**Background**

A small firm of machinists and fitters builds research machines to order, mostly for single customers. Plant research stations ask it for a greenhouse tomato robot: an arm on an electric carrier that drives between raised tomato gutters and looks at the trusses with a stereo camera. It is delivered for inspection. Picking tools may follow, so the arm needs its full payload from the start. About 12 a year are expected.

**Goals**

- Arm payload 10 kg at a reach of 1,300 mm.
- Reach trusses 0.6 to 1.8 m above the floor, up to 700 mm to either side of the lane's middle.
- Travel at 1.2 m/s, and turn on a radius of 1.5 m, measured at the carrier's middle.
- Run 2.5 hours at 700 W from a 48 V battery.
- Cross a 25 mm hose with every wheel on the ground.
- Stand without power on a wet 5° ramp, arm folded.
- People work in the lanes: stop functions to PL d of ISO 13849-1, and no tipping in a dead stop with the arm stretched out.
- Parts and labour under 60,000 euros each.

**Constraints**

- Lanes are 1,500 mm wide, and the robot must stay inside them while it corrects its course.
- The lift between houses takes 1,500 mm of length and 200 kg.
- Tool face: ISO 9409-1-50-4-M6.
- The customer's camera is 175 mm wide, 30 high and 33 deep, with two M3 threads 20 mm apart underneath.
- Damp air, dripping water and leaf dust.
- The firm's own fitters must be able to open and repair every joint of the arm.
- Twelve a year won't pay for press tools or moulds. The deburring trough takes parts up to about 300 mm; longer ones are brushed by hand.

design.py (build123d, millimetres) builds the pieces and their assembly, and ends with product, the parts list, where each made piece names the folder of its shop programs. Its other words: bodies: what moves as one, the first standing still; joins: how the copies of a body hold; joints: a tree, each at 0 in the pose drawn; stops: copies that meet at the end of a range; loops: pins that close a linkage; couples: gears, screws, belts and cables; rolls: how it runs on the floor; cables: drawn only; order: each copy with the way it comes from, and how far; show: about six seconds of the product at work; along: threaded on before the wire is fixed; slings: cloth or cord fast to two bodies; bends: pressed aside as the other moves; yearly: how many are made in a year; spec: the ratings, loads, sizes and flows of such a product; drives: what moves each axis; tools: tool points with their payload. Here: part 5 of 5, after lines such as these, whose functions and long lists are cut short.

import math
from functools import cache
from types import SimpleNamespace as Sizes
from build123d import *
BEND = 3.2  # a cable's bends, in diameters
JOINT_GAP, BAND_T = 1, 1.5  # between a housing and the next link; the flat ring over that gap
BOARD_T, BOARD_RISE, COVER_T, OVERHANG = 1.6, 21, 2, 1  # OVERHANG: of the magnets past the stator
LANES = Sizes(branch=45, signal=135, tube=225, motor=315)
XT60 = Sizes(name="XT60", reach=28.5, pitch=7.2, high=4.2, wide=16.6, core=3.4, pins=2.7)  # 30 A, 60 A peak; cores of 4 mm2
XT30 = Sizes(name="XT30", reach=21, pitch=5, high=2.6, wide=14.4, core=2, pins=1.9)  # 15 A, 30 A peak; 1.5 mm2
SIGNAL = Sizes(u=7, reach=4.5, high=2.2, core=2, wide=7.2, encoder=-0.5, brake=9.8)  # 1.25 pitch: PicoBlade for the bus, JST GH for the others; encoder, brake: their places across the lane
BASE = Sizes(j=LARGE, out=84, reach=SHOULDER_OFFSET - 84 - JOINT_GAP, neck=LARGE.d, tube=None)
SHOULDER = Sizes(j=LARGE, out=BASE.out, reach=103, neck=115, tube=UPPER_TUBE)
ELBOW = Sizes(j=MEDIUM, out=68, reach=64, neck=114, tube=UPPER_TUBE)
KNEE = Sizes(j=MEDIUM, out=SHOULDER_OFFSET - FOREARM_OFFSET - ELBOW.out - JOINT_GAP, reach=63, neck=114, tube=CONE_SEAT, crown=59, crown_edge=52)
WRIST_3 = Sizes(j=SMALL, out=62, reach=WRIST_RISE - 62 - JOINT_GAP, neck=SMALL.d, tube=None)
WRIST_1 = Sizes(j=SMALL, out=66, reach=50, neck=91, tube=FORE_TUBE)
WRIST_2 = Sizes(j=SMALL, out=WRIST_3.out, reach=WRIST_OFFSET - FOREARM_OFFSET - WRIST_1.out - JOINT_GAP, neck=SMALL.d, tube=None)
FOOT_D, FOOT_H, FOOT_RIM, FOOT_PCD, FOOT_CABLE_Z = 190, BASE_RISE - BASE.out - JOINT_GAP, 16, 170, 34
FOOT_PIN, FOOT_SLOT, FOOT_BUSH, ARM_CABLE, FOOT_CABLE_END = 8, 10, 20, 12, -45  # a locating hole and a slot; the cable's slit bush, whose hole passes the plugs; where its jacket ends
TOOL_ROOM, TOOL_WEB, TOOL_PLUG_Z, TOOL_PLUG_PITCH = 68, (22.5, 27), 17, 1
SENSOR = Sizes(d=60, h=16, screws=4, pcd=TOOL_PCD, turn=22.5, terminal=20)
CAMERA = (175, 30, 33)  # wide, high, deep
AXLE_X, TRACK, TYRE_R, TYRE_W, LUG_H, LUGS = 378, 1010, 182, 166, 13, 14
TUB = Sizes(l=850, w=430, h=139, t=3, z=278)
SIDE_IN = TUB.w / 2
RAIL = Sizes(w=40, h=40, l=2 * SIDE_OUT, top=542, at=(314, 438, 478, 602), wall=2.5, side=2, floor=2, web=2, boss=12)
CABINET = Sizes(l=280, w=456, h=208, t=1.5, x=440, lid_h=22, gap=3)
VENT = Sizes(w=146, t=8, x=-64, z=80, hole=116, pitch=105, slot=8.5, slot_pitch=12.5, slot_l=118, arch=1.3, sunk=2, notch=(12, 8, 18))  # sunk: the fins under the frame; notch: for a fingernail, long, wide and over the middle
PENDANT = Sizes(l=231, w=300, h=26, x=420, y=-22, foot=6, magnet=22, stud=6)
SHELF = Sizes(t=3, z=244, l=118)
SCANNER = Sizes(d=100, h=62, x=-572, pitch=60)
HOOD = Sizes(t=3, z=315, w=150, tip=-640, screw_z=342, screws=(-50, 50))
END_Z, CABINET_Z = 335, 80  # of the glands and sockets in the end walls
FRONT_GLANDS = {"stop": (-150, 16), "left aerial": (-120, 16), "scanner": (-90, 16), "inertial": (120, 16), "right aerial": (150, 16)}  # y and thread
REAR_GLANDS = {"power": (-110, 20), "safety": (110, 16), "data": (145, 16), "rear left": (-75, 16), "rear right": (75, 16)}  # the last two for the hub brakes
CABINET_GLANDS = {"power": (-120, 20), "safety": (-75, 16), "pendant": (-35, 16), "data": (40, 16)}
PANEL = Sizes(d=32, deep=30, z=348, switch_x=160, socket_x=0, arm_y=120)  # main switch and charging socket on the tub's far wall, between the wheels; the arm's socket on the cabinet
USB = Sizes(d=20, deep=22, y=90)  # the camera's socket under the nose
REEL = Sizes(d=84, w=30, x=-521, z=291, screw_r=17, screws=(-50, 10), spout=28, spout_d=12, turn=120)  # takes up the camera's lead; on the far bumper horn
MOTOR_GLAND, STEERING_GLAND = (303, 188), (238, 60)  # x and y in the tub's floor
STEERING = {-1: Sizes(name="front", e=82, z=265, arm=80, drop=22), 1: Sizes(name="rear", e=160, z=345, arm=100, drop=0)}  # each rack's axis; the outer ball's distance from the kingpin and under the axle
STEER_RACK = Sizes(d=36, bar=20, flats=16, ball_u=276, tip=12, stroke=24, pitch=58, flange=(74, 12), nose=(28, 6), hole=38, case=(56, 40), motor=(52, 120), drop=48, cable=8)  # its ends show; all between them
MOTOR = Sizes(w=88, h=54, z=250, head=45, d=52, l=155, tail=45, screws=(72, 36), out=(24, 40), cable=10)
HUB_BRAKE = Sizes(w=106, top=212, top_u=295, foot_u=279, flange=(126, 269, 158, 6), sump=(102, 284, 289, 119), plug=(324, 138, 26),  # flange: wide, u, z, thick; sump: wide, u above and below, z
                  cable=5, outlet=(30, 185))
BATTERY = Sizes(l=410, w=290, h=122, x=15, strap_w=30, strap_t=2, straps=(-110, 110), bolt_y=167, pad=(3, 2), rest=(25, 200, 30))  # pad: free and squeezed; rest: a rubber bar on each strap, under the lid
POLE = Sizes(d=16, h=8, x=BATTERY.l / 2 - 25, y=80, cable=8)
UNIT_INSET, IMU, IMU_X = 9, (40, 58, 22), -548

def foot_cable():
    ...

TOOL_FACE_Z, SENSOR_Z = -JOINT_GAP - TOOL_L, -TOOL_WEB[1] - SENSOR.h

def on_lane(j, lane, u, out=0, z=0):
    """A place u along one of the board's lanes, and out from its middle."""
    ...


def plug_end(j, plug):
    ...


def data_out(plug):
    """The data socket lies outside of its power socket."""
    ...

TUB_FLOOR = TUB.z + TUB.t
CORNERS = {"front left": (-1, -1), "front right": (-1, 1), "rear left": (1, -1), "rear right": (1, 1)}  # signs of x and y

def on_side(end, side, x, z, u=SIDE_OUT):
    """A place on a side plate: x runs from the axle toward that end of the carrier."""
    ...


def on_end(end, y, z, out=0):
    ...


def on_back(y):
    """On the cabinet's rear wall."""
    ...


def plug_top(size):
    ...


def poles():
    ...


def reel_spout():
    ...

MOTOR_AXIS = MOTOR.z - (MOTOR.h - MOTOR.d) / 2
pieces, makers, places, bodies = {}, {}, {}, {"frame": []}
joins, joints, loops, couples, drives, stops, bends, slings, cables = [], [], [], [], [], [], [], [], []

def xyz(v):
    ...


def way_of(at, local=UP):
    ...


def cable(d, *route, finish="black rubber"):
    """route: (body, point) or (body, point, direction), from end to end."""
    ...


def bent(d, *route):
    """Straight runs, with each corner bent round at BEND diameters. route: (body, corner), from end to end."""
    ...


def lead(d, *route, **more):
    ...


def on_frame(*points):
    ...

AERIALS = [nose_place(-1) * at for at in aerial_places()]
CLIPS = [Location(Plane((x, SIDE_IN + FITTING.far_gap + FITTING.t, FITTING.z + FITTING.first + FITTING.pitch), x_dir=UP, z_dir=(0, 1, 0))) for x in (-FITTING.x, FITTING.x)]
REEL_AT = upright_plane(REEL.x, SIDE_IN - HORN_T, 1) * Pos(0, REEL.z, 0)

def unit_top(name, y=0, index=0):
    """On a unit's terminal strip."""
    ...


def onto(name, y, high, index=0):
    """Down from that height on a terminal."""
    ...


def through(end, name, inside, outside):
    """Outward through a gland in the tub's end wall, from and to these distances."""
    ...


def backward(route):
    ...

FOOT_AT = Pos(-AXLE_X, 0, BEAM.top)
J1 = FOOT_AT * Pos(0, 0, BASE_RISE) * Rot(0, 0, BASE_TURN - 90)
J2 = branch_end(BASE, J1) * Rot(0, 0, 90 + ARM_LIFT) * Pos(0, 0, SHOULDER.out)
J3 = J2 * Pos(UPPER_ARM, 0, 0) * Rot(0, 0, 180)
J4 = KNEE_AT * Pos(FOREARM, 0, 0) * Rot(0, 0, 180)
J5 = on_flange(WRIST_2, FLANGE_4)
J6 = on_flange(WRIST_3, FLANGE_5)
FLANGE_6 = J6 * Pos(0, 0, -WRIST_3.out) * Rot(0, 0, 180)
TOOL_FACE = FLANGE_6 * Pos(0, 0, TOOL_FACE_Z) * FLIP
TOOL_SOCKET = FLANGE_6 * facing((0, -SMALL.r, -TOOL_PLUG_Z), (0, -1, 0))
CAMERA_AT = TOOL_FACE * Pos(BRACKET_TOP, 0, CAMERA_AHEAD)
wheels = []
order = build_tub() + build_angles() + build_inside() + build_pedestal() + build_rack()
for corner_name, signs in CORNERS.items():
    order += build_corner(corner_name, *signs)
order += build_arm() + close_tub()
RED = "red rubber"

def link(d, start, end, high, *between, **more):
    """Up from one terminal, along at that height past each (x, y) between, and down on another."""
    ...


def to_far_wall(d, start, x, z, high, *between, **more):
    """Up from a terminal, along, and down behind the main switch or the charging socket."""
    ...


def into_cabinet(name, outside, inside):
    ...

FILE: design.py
def turns(at, r, count, rise):
    """Loose turns round the z of at, from its x on."""
    return [("frame", at * Rot(0, 0, 90 * k) * Pos(r, 0, rise * k / 4), way_of(at * Rot(0, 0, 90 * k), (0, 1, 0))) for k in range(4 * count + 1)]


def lay_carrier_cables():
    fuse, block, converter, precharge, relay, computer, supply, safety, control = (lambda y, name=name: unit_top(name, y) for name in (
        "Main fuse", "Distributor", "Converter", "Precharge unit", "Safety relay", "Vehicle computer", "Arm supply", "Safety board", "Arm computer"))
    first, second, front_driver, rear_driver = (lambda y, name=name, k=k: unit_top(name, y, k) for name in ("Contactor", "Wheel driver") for k in (0, 1))
    plus, minus = (Pos(BATTERY.x + POLE.d + 4, 0, TUB_FLOOR + POLE.h / 2 + 2.5) * at for at in poles())
    switch, socket, level = PANEL.switch_x, PANEL.socket_x, plus.position.Z

    # power in the tub
    lead(POLE.cable, *on_frame(plus, *onto("Main fuse", -25, level)), finish=RED)
    lead(POLE.cable, *on_frame(minus, minus * Pos(36, 0, 0), block(31)))
    to_far_wall(POLE.cable, fuse(25), switch - 8, -8, 416, finish=RED)
    to_far_wall(POLE.cable, first(8), switch + 8, -8, 405, finish=RED)
    link(POLE.cable, first(-4), second(9), 385, finish=RED)
    link(POLE.cable, second(-4), block(20), 386, finish=RED)
    link(3, precharge(-8), second(16), 370, finish=RED)
    link(3, precharge(-16), second(-11), 370, finish=RED)
    to_far_wall(4, fuse(3), switch + 8, 8, 392, (300, 171), finish=RED)
    to_far_wall(4, converter(20), switch - 8, 8, 398, (305, 40), (305, 178), finish=RED)
    link(4, block(11), converter(-20), 408, (280, -90))
    to_far_wall(4, fuse(13), socket + 6, 0, 430, (300, 171), finish=RED)
    to_far_wall(4, block(-18), socket - 6, 0, 425, (240, 165))
    link(5, block(-6), rear_driver(-6), 340, finish=RED)
    link(5, block(-12), rear_driver(-12), 340)
    link(10, block(-29), front_driver(0), 372, (200, -175), (-202, -175), (-202, 112))

    # 24 V, stop outputs and CAN; the long leads lie on the battery, beside the lid's rests
    link(6, converter(0), computer(-30), 424, (225, -112), (-170, -112))
    link(4, computer(30), relay(-11), 400)
    link(3, computer(44), front_driver(-12), 420, (-225, 60))
    link(3, relay(18), front_driver(-33), 392)
    link(3, front_driver(12), rear_driver(33), 414, (-170, 108), (235, 108), (245, -60))
    for end, y, lane in ((first(19), 14, 122), (precharge(15), 10.5, 118), (second(-19), 7, 114)):
        link(3, relay(y), end, 422, (-170, lane), (225, lane))
    link(3, relay(-6.5), rear_driver(-33), 414, (-170, -120), (200, -120))

    # the terminal strip's second row: safe speed to each wheel driver, the scanner's Ethernet on to the computer, and the safe tilt outputs on to the relay
    row = Vector(4, 0, 0)
    link(3, relay(18) + row, front_driver(-16), 386)
    link(3, relay(-6.5) + row, rear_driver(-1), 420, (-170, -126), (200, -126))
    link(4, relay(-11) + row, computer(-42), 394)
    link(3, computer(49) + row, relay(-19) + row, 390, (-240, 5))

    # gear motors and steering racks: each cable dips under its gland, so that water drips off it
    for end, side in CORNERS.values():
        x, y, tail = end * MOTOR_GLAND[0], side * MOTOR_GLAND[1], side * (SIDE_IN - MOTOR.head - MOTOR.l + MOTOR.tail / 2)
        high = 386 if end == side else 362  # the one from across the tub passes over the other
        lead(MOTOR.cable, *on_frame((end * (AXLE_X - MOTOR.d / 2 + 1), tail, MOTOR_AXIS), (x, tail, MOTOR_AXIS), (x, y, 208), (x, y, high), *onto("Wheel driver", -24 * side, high, end > 0)))
    for end, way_down, terminal in ((-1, [], 33), (1, [(478, 292), (462, 212)], 8)):
        s, x, y = STEERING[end], end * STEERING_GLAND[0], STEERING_GLAND[1]
        route = [(end * (AXLE_X + s.e - STEER_RACK.case[0] / 2), s.z - STEER_RACK.drop - 5), *way_down, (x, 212), (x, 356)]
        lead(STEER_RACK.cable, *on_frame(*[(along, y, z) for along, z in route], *onto("Wheel driver", terminal, 356, end > 0)))

    # hub brakes: a slack bight under the side plate follows the arm's swing
    (e, z), inner_face = HUB_BRAKE.outlet, (HUB_BRAKE.top_u + HUB_BRAKE.foot_u) / 2
    for name, side in (("rear left", -1), ("rear right", 1)):
        on_arm, terminal = [(f"{name} swing arm", on_side(1, side, e, z, inner_face - u)) for u in (0, 28)], rear_driver(18 * side) + row
        lead(HUB_BRAKE.cable, *on_arm, *on_frame((470, side * 225, 195), (478, side * 140, 205), *backward(through(1, name, 40, 53)), (terminal.X, terminal.Y, 348), terminal))

    # what stands on the nose
    scanner, sensor = Pos(SCANNER.x + SCANNER.d / 2, 0, SHELF.z + 11), Pos(IMU_X + IMU[0] / 2, 0, HOOD.z + 14)
    for d, name, outside, end, high in ((4, "right aerial", [AERIALS[0] * Pos(0, 0, z) for z in (-10, -45)], computer(54), 404), (4, "left aerial", [AERIALS[1] * Pos(0, 0, z) for z in (-10, -45)], computer(-52), 362),
                                        (7, "scanner", [scanner, scanner * Pos(26, 0, 0), (-496, FRONT_GLANDS["scanner"][0], 270)], relay(12) - row, 418),
                                        (4, "inertial", [sensor, sensor * Pos(30, 0, 0), (-480, 60, 350)], computer(49), 410)):
        lead(d, *on_frame(*outside, *backward(through(-1, name, 33, 50)), (33 - TUB.l / 2, FRONT_GLANDS[name][0], high), (end.X, end.Y, high), end))

    # from tub to cabinet: power in the loop behind the rack, the safety cable with 24 V, stop channels, 'arm folded' channels and reset, and Ethernet
    y = REAR_GLANDS["power"][0]
    lead(12, *on_frame(*backward(onto("Distributor", 2, 365)), (340, y, 365), *through(1, "power", 45, 70), (625, y, 186), (700, y, 186), (645, y, 335), *into_cabinet("power", 68, 50), (470, -70, 690), *onto("Arm supply", -55, 690)))
    for d, name, start, lane, end in ((8, "safety", relay(0), (196, 410), safety(20)), (5, "data", computer(-10), (196, 400), control(-45))):
        y, behind = REAR_GLANDS[name][0], CABINET_GLANDS[name][0]
        lead(d, *on_frame(start, (start.X, start.Y, lane[1]), (-185, *lane), (330, *lane), (385, y, END_Z), on_end(1, y, END_Z, 50), (545, y, 305), (595, y, 360), (640, behind, 470), *into_cabinet(name, 60, 73), end))

    # in the cabinet, and the pendant, whose spare turns hang behind it
    link(6, supply(-75), unit_top("Brake resistor"), 665)
    link(5, safety(-5), control(-15), 655)
    link(4, safety(-15), supply(0), 675, (465, 30))  # enable, power good, and the 48 V for the brake line
    lead(3, *on_frame(*backward(onto("Safety board", -45, 600)), (470, -170, 620), (455, -212, 650), (CABINET.x + VENT.x + 60, -212, 650)))
    hank, outlet = Location(Plane((620, -150, 705), x_dir=(0, 1, 0), z_dir=(1, 0, 0))), Vector(PENDANT.x + PENDANT.l / 2, -60, 797)
    start = bent(7, *on_frame(*backward(onto("Safety board", 48, RAIL.top + CABINET_Z)), *backward(into_cabinet("pendant", 52, 35)), (632, -45, 650)))
    cable(7, *start, *turns(hank, 60, 3, 8), ("frame", (630, -72, 770)), *[("frame", outlet + Vector(x, 0, 0), (-1, 0, 0)) for x in (25, 0)])

    # the arm's socket, and its cable along the far side, clear of the lid, to the foot
    socket = Pos(CABINET.x, 0, RAIL.top) * on_back(PANEL.arm_y)
    back = (socket * Pos(0, 0, -PANEL.deep)).position
    for y, finish in ((-6, RED), (6, "black rubber")):
        lead(5, *on_frame(back + Vector(0, y, 6), back + Vector(-50, y, 6), back + Vector(-90, y - 20, 45), *onto("Arm supply", 70 + y, back.Z + 45)), finish=finish)
    lead(3, *on_frame(back + Vector(0, 0, -8), back + Vector(-20, 0, -8), (530, -50, 605), *onto("Safety board", 35, 605)), finish="grey rubber")
    y, z = xyz(CLIPS[0] * Pos(-ARM_CABLE / 2 - 7, 0, ARM_CABLE / 2 + 1.5))[1:]
    foot = FOOT_AT * foot_cable()
    lead(ARM_CABLE, *on_frame(*[socket * Pos(0, 0, plug_top(PANEL) + out) for out in (0, 45)], (669, 252, 520), (560, 252, 428), (215, 252, 428), (215, y, z), (-212, y, z), (-212, 252, 420), (-275, 252, 470),
                              (-275, 250, 646), (-AXLE_X, 205, 646), foot * Pos(0, 0, FOOT_CABLE_END)))

    # the camera's lead hangs free from the wrist. The reel takes up what the arm doesn't need of it, above and behind the scanner's field: the camera gets 2.1 m from there at most
    plug, spout = on_end(-1, USB.y, END_Z), REEL_AT * reel_spout()
    cable(4.5, ("tool", CAMERA_AT * Pos(12, 0, -CAMERA[2] / 2), -way_of(TOOL_FACE)), ("tool", (-318, -135, 1480)), ("forearm", (-340, -8, 1356)), ("forearm", (-372, 56, 1262)),
          *on_frame((-490, 10, 935), (-542, -45, 712), (-564, 6, 579), (-580, 87, 470), (-560, 172, 378)), ("frame", spout, -way_of(spout)))
    lead(4.5, *on_frame(*[REEL_AT * Pos(0, 0, REEL.w + out) for out in (0, 30)], *[plug * Pos(0, 0, plug_top(USB) + out) for out in (36, 0)]))
    lead(4.5, *on_frame(*[plug * Pos(0, 0, -USB.deep - out) for out in (0, 16)], (-387, USB.y, 396), *onto("Vehicle computer", 38, 396)))


def cores(j, plug):
    """Of plus, minus and the signal lead (bus pair and brake line) at one of a board's lanes: diameter, the end of its plug, its place across the lane, its height in the stack."""
    top = j.board_z + BOARD_T
    return [(plug.core, plug_end(j, plug), a * plug.pitch / 2, top + plug.high) for a in (-1, 1)] + [(SIGNAL.core, SIGNAL.u + SIGNAL.reach, data_out(plug), top + SIGNAL.high)]


def up_the_tube(h, at, case, output, k, start):
    """Core k from start under the housing's mouth, loose through cable tube and grommet, and round a slack loop to its plug."""
    j, mouth, thick = h.j, at * Pos(0, 0, -h.out), h.j.tube_plug.core
    d, u, out, z = cores(j, j.tube_plug)[k]
    across, arch = -j.lane - (k - 1) * (thick + 0.2), j.board_z + BOARD_T + j.arch
    far = plug_end(j, j.tube_plug) + (BEND + k) * thick + 0.5
    corners = ((0, across, -start), (0, across, arch), (far, across, arch), (u + BEND * d + 0.5, out, z), (u, out, z))
    return [(body, mouth * on_lane(j, LANES.tube, *corner)) for body, corner in zip((output, case, case, case, case), corners)]


def down_the_branch(h, at, case, k):
    """Core k from its plug, through the board's notch and past the motor case."""
    j, mouth = h.j, at * Pos(0, 0, -h.out)
    d, u, out, z = cores(j, j.branch_plug)[k]
    turn = plug_end(j, j.branch_plug) + BEND * j.branch_plug.core + 0.5
    past = max(turn, math.sqrt((j.motor_case_d / 2 + d + 1) ** 2 - (j.lane + out) ** 2))
    return [(case, mouth * on_lane(j, LANES.branch, *corner)) for corner in ((u, out, z), (turn, out, z), (past, out, j.cover_top))]


def lay_arm_cables():
    def beside(h):  # from the next joint's mouth back to where the cores pass this joint's motor case
        return h.reach + JOINT_GAP - h.j.motor_case_d / 2 - 10

    for k, finish in enumerate((RED, "black rubber", "grey rubber")):
        def along(h, at, body):
            return body, at * Pos(h.j.motor_case_d / 2 + 14, 0, 4 * (1 - k))

        base = up_the_tube(BASE, J1, "turret", "frame", k, FOOT_H + JOINT_GAP - FOOT_CABLE_Z)
        thick = ([("frame", FOOT_AT * foot_cable() * Pos(0, 3.5 * (k - 1), FOOT_CABLE_END))] + base,
                 down_the_branch(BASE, J1, "turret", k) + up_the_tube(SHOULDER, J2, "upper arm", "turret", k, beside(BASE)),
                 down_the_branch(SHOULDER, J2, "upper arm", k) + [along(SHOULDER, J2, "upper arm"), along(ELBOW, J3, "upper arm")] + backward(down_the_branch(ELBOW, J3, "upper arm", k)))
        thin = (down_the_branch(WRIST_1, J4, "forearm", k) + [along(WRIST_1, J4, "forearm")] + up_the_tube(ELBOW, J3, "upper arm", "forearm", k, JOINT_GAP + KNEE.out),
                down_the_branch(WRIST_2, J5, "wrist link 1", k) + up_the_tube(WRIST_1, J4, "forearm", "wrist link 1", k, beside(WRIST_2)),
                down_the_branch(WRIST_3, J6, "wrist link 2", k) + up_the_tube(WRIST_2, J5, "wrist link 1", "wrist link 2", k, beside(WRIST_3)),
                up_the_tube(WRIST_3, J6, "wrist link 2", "tool", k, -SENSOR_Z - SENSOR.h - 4))
        for plug, routes in ((XT60, thick), (XT30, thin)):
            for route in routes:
                lead(plug.core if k < 2 else SIGNAL.core, *route, finish=finish)
    lead(1.8, *[("tool", p) for p in (FLANGE_6 * Pos(0, -7, SENSOR_Z + SENSOR.h + 4), FLANGE_6 * Pos(0, -7, -TOOL_PLUG_Z), TOOL_SOCKET * Pos(0, 0, -10))], finish="grey rubber")


lay_carrier_cables()
lay_arm_cables()


def travel(distance, steer):
    return {"roll": distance, **{f"{s.name} steering": steer for s in STEERING.values()}, **{f"{name} swing": 0 for name in CORNERS}}


@cache
def shape(name):
    maker, sizes = makers[name]
    return maker(*sizes)


def copies(name):
    return [at * shape(name) for at in places[name]]


if __name__ == "__main__":
    assembly = Compound(children=[
        *copies("Tub"),  # Tub
        *copies("Large cable gland"),  # Large cable gland
        *copies("Large gland nut"),  # Large gland nut
        *copies("Cable gland"),  # Cable gland
        *copies("Gland nut"),  # Gland nut
        *copies("Nose angle"),  # Nose angle
        *copies("Front nose"),  # Front nose
        *copies("Button screw M4x10"),  # Button screw M4x10
        *copies("Lock nut M4"),  # Lock nut M4
        *copies("Aerial jack"),  # Aerial jack
        *copies("Jack nut"),  # Jack nut
        *copies("Button screw M5x12"),  # Button screw M5x12
        *copies("Lock nut M5"),  # Lock nut M5
        *copies("Rear nose"),  # Rear nose
        *copies("Main switch"),  # Main switch
        *copies("Panel nut"),  # Panel nut
        *copies("Charging socket"),  # Charging socket
        *copies("Short accessory rail"),  # Short accessory rail
        *copies("Button screw M4x12"),  # Button screw M4x12
        *copies("Small spacer 10"),  # Small spacer 10
        *copies("Long accessory rail"),  # Long accessory rail
        *copies("Button screw M4x20"),  # Button screw M4x20
        *copies("Scanner hood"),  # Scanner hood
        *copies("Inertial sensor"),  # Inertial sensor
        *copies("Button screw M4x8"),  # Button screw M4x8
        *copies("Button screw M5x16"),  # Button screw M5x16
        *copies("Wheel driver"),  # Wheel driver
        *copies("Vehicle computer"),  # Vehicle computer
        *copies("Safety relay"),  # Safety relay
        *copies("Converter"),  # Converter
        *copies("Contactor"),  # Contactor
        *copies("Precharge unit"),  # Precharge unit
        *copies("Main fuse"),  # Main fuse
        *copies("Distributor"),  # Distributor
        *copies("Scanner shelf"),  # Scanner shelf
        *copies("Bumper horn"),  # Bumper horn
        *copies("Bumper tube"),  # Bumper tube
        *copies("Tube plug"),  # Tube plug
        *copies("Laser scanner"),  # Laser scanner
        *copies("Button screw M5x10"),  # Button screw M5x10
        *copies("Cable reel"),  # Cable reel
        *copies("Cap screw M4x35"),  # Cap screw M4x35
        *copies("Steering rack"),  # Steering rack
        *copies("Rack bar"),  # Rack bar
        *copies("Rack gaiter"),  # Rack gaiter
        *copies("Side plate"),  # Side plate
        *copies("Boot collar"),  # Boot collar
        *copies("Wheel gear motor"),  # Wheel gear motor
        *copies("Wheel gear output"),  # Wheel gear output
        *copies("Button screw M6x25"),  # Button screw M6x25
        *copies("Button screw M8x20"),  # Button screw M8x20
        *copies("Cap screw M6x30"),  # Cap screw M6x30
        *copies("Lock nut M6"),  # Lock nut M6
        *copies("Pivot block"),  # Pivot block
        *copies("Cap screw M6x45"),  # Cap screw M6x45
        *copies("Bulkhead"),  # Bulkhead
        *copies("Rack ear"),  # Rack ear
        *copies("Cap screw M6x20"),  # Cap screw M6x20
        *copies("Camera socket"),  # Camera socket
        *copies("Cable clip"),  # Cable clip
        *copies("Left pedestal angle"),  # Left pedestal angle
        *copies("Countersunk screw M5x16"),  # Countersunk screw M5x16
        *copies("Right pedestal angle"),  # Right pedestal angle
        *copies("Battery stop"),  # Battery stop
        *copies("Button screw M6x16"),  # Button screw M6x16
        *copies("Battery"),  # Battery
        *copies("Battery strap"),  # Battery strap
        *copies("Strap pad"),  # Strap pad
        *copies("Lid rest"),  # Lid rest
        *copies("Pole cap"),  # Pole cap
        *copies("Tub gasket"),  # Tub gasket
        *copies("Pedestal upright"),  # Pedestal upright
        *copies("Cap screw M6x16"),  # Cap screw M6x16
        *copies("Pedestal beam"),  # Pedestal beam
        *copies("Cap screw M8x30"),  # Cap screw M8x30
        *copies("Rack plate"),  # Rack plate
        *copies("Rack rail"),  # Rack rail
        *copies("Cabinet"),  # Cabinet

        *copies("Vent grille"),  # Vent grille
        *copies("Fan"),  # Fan
        *copies("Small spacer 3"),  # Small spacer 3
        *copies("Button screw M4x6"),  # Button screw M4x6
        *copies("Gland plate"),  # Gland plate
        *copies("Handle"),  # Handle
        *copies("Button screw M6x10"),  # Button screw M6x10
        *copies("Arm supply"),  # Arm supply
        *copies("Arm computer"),  # Arm computer
        *copies("Safety board"),  # Safety board
        *copies("Brake resistor"),  # Brake resistor
        *copies("Arm socket"),  # Arm socket
        *copies("Cabinet post"),  # Cabinet post
        *copies("Cabinet gasket"),  # Cabinet gasket
        *copies("Cabinet lid"),  # Cabinet lid
        *copies("Pendant"),  # Pendant
        *copies("Pendant stop button"),  # Pendant stop button
        *copies("Pendant magnet"),  # Pendant magnet
        *copies("Rubber spring"),  # Rubber spring
        *copies("Spacer 8.4x24x3"),  # Spacer 8.4x24x3
        *copies("Shoulder screw 8x30"),  # Shoulder screw 8x30
        *copies("Hub plate"),  # Hub plate
        *copies("Kingpin lug"),  # Kingpin lug
        *copies("Arm cheek"),  # Arm cheek
        *copies("Arm web"),  # Arm web
        *copies("Spring plate"),  # Spring plate
        *copies("Arm tube"),  # Arm tube
        *copies("Pivot bush"),  # Pivot bush
        *copies("Stop box"),  # Stop box
        *copies("Stop box lid"),  # Stop box lid
        *copies("Stop button"),  # Stop button
        *copies("Front hub reducer"),  # Front hub reducer
        *copies("Front reducer input"),  # Front reducer input
        *copies("Front reducer output"),  # Front reducer output
        *copies("Sliding fork"),  # Sliding fork
        *copies("Double fork"),  # Double fork
        *copies("Shaft cross"),  # Shaft cross
        *copies("Fixed fork"),  # Fixed fork
        *copies("Shaft boot"),  # Shaft boot
        *copies("Boot clamp"),  # Boot clamp
        *copies("Front knuckle"),  # Front knuckle
        *copies("Wheel bearing housing"),  # Wheel bearing housing
        *copies("Bearing 6005 inner ring"),  # Bearing 6005 inner ring
        *copies("Bearing 6005 outer ring"),  # Bearing 6005 outer ring
        *copies("Axle"),  # Axle
        *copies("Key 8x7"),  # Key 8x7
        *copies("Circlip"),  # Circlip
        *copies("Wheel seal"),  # Wheel seal
        *copies("Driving fork"),  # Driving fork
        *copies("Wheel cross"),  # Wheel cross
        *copies("Axle fork"),  # Axle fork
        *copies("Seal sleeve"),  # Seal sleeve
        *copies("Spacer 25.1x31x16"),  # Spacer 25.1x31x16
        *copies("Hub"),  # Hub
        *copies("Spacer 8.4x32x3"),  # Spacer 8.4x32x3
        *copies("Shoulder screw 12x10"),  # Shoulder screw 12x10
        *copies("Front tie rod"),  # Front tie rod
        *copies("Rod end"),  # Rod end
        *copies("Rod end ball"),  # Rod end ball
        *copies("Cap screw M8x40"),  # Cap screw M8x40
        *copies("Rim"),  # Rim
        *copies("Tyre"),  # Tyre
        *copies("Valve"),  # Valve
        *copies("Hexagon bolt M10x16"),  # Hexagon bolt M10x16
        *copies("Rear hub reducer"),  # Rear hub reducer
        *copies("Rear reducer input"),  # Rear reducer input
        *copies("Rear reducer output"),  # Rear reducer output
        *copies("Hub brake"),  # Hub brake
        *copies("Rear knuckle"),  # Rear knuckle
        *copies("Rear tie rod"),  # Rear tie rod
        *copies("Dowel 8x14"),  # Dowel 8x14
        *copies("Arm foot"),  # Arm foot
        *copies("Cap screw M8x25"),  # Cap screw M8x25
        *copies("Cable bush 20"),  # Cable bush 20
        *copies("Large motor case"),  # Large motor case
        *copies("Large stator"),  # Large stator
        *copies("Large windings"),  # Large windings
        *copies("Large rotor"),  # Large rotor
        *copies("Large rotor shaft"),  # Large rotor shaft
        *copies("Bearing 6806 inner ring"),  # Bearing 6806 inner ring
        *copies("Bearing 6806 outer ring"),  # Bearing 6806 outer ring
        *copies("Large motor cover"),  # Large motor cover
        *copies("Large wave generator"),  # Large wave generator
        *copies("Large shaft circlip"),  # Large shaft circlip
        *copies("Wave washer 42"),  # Wave washer 42
        *copies("Board post"),  # Board post
        *copies("Large output hub"),  # Large output hub
        *copies("Dowel 6x12"),  # Dowel 6x12
        *copies("Large flexspline"),  # Large flexspline
        *copies("Large circular spline"),  # Large circular spline
        *copies("Large cable tube"),  # Large cable tube
        *copies("Large roller bearing inner ring"),  # Large roller bearing inner ring
        *copies("Large roller bearing outer ring"),  # Large roller bearing outer ring
        *copies("Hardened pin 5x16"),  # Hardened pin 5x16
        *copies("Cap screw M8x20"),  # Cap screw M8x20
        *copies("Large gear case"),  # Large gear case
        *copies("Cap screw M5x30"),  # Cap screw M5x30
        *copies("Large pressure plate"),  # Large pressure plate
        *copies("Large output seal"),  # Large output seal
        *copies("Base housing"),  # Base housing
        *copies("Cap screw M4x16"),  # Cap screw M4x16
        *copies("Large output flange"),  # Large output flange
        *copies("Large cable liner"),  # Large cable liner
        *copies("Cap screw M6x25"),  # Cap screw M6x25
        *copies("Read head"),  # Read head
        *copies("Brake solenoid"),  # Brake solenoid
        *copies("Brake pin"),  # Brake pin
        *copies("Cap screw M3x6"),  # Cap screw M3x6
        *copies("Large brake hub"),  # Large brake hub
        *copies("Large brake lining"),  # Large brake lining
        *copies("Brake star 50"),  # Brake star 50
        *copies("Large thrust plate"),  # Large thrust plate
        *copies("Large brake spring"),  # Large brake spring
        *copies("Large brake nut"),  # Large brake nut
        *copies("Bearing 6704 inner ring"),  # Bearing 6704 inner ring
        *copies("Bearing 6704 outer ring"),  # Bearing 6704 outer ring
        *copies("Large motor encoder ring"),  # Large motor encoder ring
        *copies("Large output encoder ring"),  # Large output encoder ring
        *copies("Large drive board"),  # Large drive board
        *copies("Large grommet"),  # Large grommet
        *copies("Button screw M3x6"),  # Button screw M3x6
        *copies("Large joint lid"),  # Large joint lid
        *copies("Large lid seal"),  # Large lid seal
        *copies("Screw seal"),  # Screw seal
        *copies("Cap screw M3x16"),  # Cap screw M3x16
        *copies("Cap screw M3x30"),  # Cap screw M3x30
        *copies("Cap screw M3x45"),  # Cap screw M3x45
        *copies("Large flat ring"),  # Large flat ring
        *copies("Countersunk screw M4x12"),  # Countersunk screw M4x12
        *copies("Shoulder housing"),  # Shoulder housing
        *copies("Upper arm tube"),  # Upper arm tube
        *copies("Tube ring 110"),  # Tube ring 110
        *copies("Countersunk screw M4x10"),  # Countersunk screw M4x10
        *copies("Medium motor case"),  # Medium motor case
        *copies("Medium stator"),  # Medium stator
        *copies("Medium windings"),  # Medium windings
        *copies("Medium rotor"),  # Medium rotor
        *copies("Medium rotor shaft"),  # Medium rotor shaft
        *copies("Bearing 6805 inner ring"),  # Bearing 6805 inner ring
        *copies("Bearing 6805 outer ring"),  # Bearing 6805 outer ring
        *copies("Medium motor cover"),  # Medium motor cover
        *copies("Medium wave generator"),  # Medium wave generator
        *copies("Medium shaft circlip"),  # Medium shaft circlip
        *copies("Wave washer 37"),  # Wave washer 37
        *copies("Medium output hub"),  # Medium output hub
        *copies("Medium flexspline"),  # Medium flexspline
        *copies("Medium circular spline"),  # Medium circular spline
        *copies("Medium cable tube"),  # Medium cable tube
        *copies("Medium roller bearing inner ring"),  # Medium roller bearing inner ring
        *copies("Medium roller bearing outer ring"),  # Medium roller bearing outer ring
        *copies("Hardened pin 4x12"),  # Hardened pin 4x12
        *copies("Medium gear case"),  # Medium gear case
        *copies("Cap screw M4x20"),  # Cap screw M4x20
        *copies("Medium pressure plate"),  # Medium pressure plate
        *copies("Medium output seal"),  # Medium output seal
        *copies("Elbow housing"),  # Elbow housing
        *copies("Cap screw M3x12"),  # Cap screw M3x12
        *copies("Medium output flange"),  # Medium output flange
        *copies("Medium cable liner"),  # Medium cable liner
        *copies("Cap screw M5x20"),  # Cap screw M5x20
        *copies("Medium brake hub"),  # Medium brake hub
        *copies("Medium brake lining"),  # Medium brake lining
        *copies("Brake star 44"),  # Brake star 44
        *copies("Medium thrust plate"),  # Medium thrust plate
        *copies("Medium brake spring"),  # Medium brake spring
        *copies("Medium brake nut"),  # Medium brake nut
        *copies("Bearing 6702 inner ring"),  # Bearing 6702 inner ring
        *copies("Bearing 6702 outer ring"),  # Bearing 6702 outer ring
        *copies("Medium motor encoder ring"),  # Medium motor encoder ring
        *copies("Medium output encoder ring"),  # Medium output encoder ring
        *copies("Medium drive board"),  # Medium drive board
        *copies("Medium grommet"),  # Medium grommet
        *copies("Medium joint lid"),  # Medium joint lid
        *copies("Medium lid seal"),  # Medium lid seal
        *copies("Cap screw M3x25"),  # Cap screw M3x25
        *copies("Forearm elbow"),  # Forearm elbow
        *copies("Medium flat ring"),  # Medium flat ring
        *copies("Forearm cone"),  # Forearm cone
        *copies("Forearm tube"),  # Forearm tube
        *copies("Countersunk screw M3x8"),  # Countersunk screw M3x8
        *copies("Small motor case"),  # Small motor case
        *copies("Small stator"),  # Small stator
        *copies("Small windings"),  # Small windings
        *copies("Small rotor"),  # Small rotor
        *copies("Small rotor shaft"),  # Small rotor shaft
        *copies("Bearing 6803 inner ring"),  # Bearing 6803 inner ring
        *copies("Bearing 6803 outer ring"),  # Bearing 6803 outer ring
        *copies("Small motor cover"),  # Small motor cover
        *copies("Small wave generator"),  # Small wave generator
        *copies("Small shaft circlip"),  # Small shaft circlip
        *copies("Wave washer 26"),  # Wave washer 26
        *copies("Small output hub"),  # Small output hub
        *copies("Dowel 4x10"),  # Dowel 4x10
        *copies("Small flexspline"),  # Small flexspline
        *copies("Small circular spline"),  # Small circular spline
        *copies("Small cable tube"),  # Small cable tube
        *copies("Small roller bearing inner ring"),  # Small roller bearing inner ring
        *copies("Small roller bearing outer ring"),  # Small roller bearing outer ring
        *copies("Hardened pin 2.5x10"),  # Hardened pin 2.5x10
        *copies("Cap screw M4x12"),  # Cap screw M4x12
        *copies("Small gear case"),  # Small gear case
        *copies("Small pressure plate"),  # Small pressure plate
        *copies("Small output seal"),  # Small output seal
        *copies("Wrist 1 housing"),  # Wrist 1 housing
        *copies("Small output flange"),  # Small output flange
        *copies("Small cable liner"),  # Small cable liner
        *copies("Small brake hub"),  # Small brake hub
        *copies("Small brake lining"),  # Small brake lining
        *copies("Brake star 34"),  # Brake star 34
        *copies("Small thrust plate"),  # Small thrust plate
        *copies("Small brake spring"),  # Small brake spring
        *copies("Small brake nut"),  # Small brake nut
        *copies("Bearing 6701 inner ring"),  # Bearing 6701 inner ring
        *copies("Bearing 6701 outer ring"),  # Bearing 6701 outer ring
        *copies("Small motor encoder ring"),  # Small motor encoder ring
        *copies("Small output encoder ring"),  # Small output encoder ring
        *copies("Small drive board"),  # Small drive board
        *copies("Small grommet"),  # Small grommet
        *copies("Small joint lid"),  # Small joint lid
        *copies("Small lid seal"),  # Small lid seal
        *copies("Tube ring 89"),  # Tube ring 89
        *copies("Wrist 2 housing"),  # Wrist 2 housing
        *copies("Small flat ring"),  # Small flat ring
        *copies("Countersunk screw M3x10"),  # Countersunk screw M3x10
        *copies("Wrist 3 housing"),  # Wrist 3 housing
        *copies("Tool body"),  # Tool body
        *copies("Tool socket"),  # Tool socket
        *copies("Force sensor"),  # Force sensor
        *copies("Cap screw M4x10"),  # Cap screw M4x10
        *copies("Tool flange"),  # Tool flange
        *copies("Tool seal"),  # Tool seal
        *copies("Stereo camera"),  # Stereo camera
        *copies("Camera lens"),  # Camera lens
        *copies("Camera bracket"),  # Camera bracket
        *copies("Countersunk screw M6x20"),  # Countersunk screw M6x20
        *copies("Tub lid"),  # Tub lid
        *copies("Catch plate"),  # Catch plate
        *copies("Toggle latch"),  # Toggle latch
        *copies("Aerial"),  # Aerial
    ])

product = {
    "name": "Greenhouse tomato robot", "yearly": 12, "pieces": pieces, "bodies": bodies, "joins": joins, "joints": joints, "stops": stops, "loops": loops, "couples": couples, "bends": bends, "slings": slings, "drives": drives,
    "tools": [{"on": "Tool flange-1", "at": xyz(TOOL_FACE), "payload_kg": 10}],
    "rolls": {"along": [-1, 0, 0], "wheels": wheels},
    "cables": cables, "order": order,
    "show": [{"move": travel(250, 22), "seconds": 0.8},
             {"move": travel(500, -22), "seconds": 1},
             {"move": {**travel(500, 0), "base": 38, "shoulder": 45, "elbow": -20, "wrist 1": 25, "wrist 2": -16}, "seconds": 1.5},
             {"move": {"shoulder": 80, "elbow": -15, "wrist 1": 65, "wrist 2": 10, "wrist 3": -90}, "seconds": 1.2},
             {"move": {"base": 70, "shoulder": 55, "elbow": -70, "wrist 1": -15, "wrist 2": -45, "wrist 3": 90}, "seconds": 1.5},
             {"move": {"base": 0, "shoulder": 0, "elbow": 0, "wrist 1": 0, "wrist 2": 0, "wrist 3": 0, **travel(900, 0)}, "seconds": 1.5}],
    "spec": {"grams": 155000, "volts": 48, "watts": 700, "run_hours": 2.5, "mates": [["Arm foot-1", "PCD 170"], ["Tool flange-1", "PCD 50"]]},
}
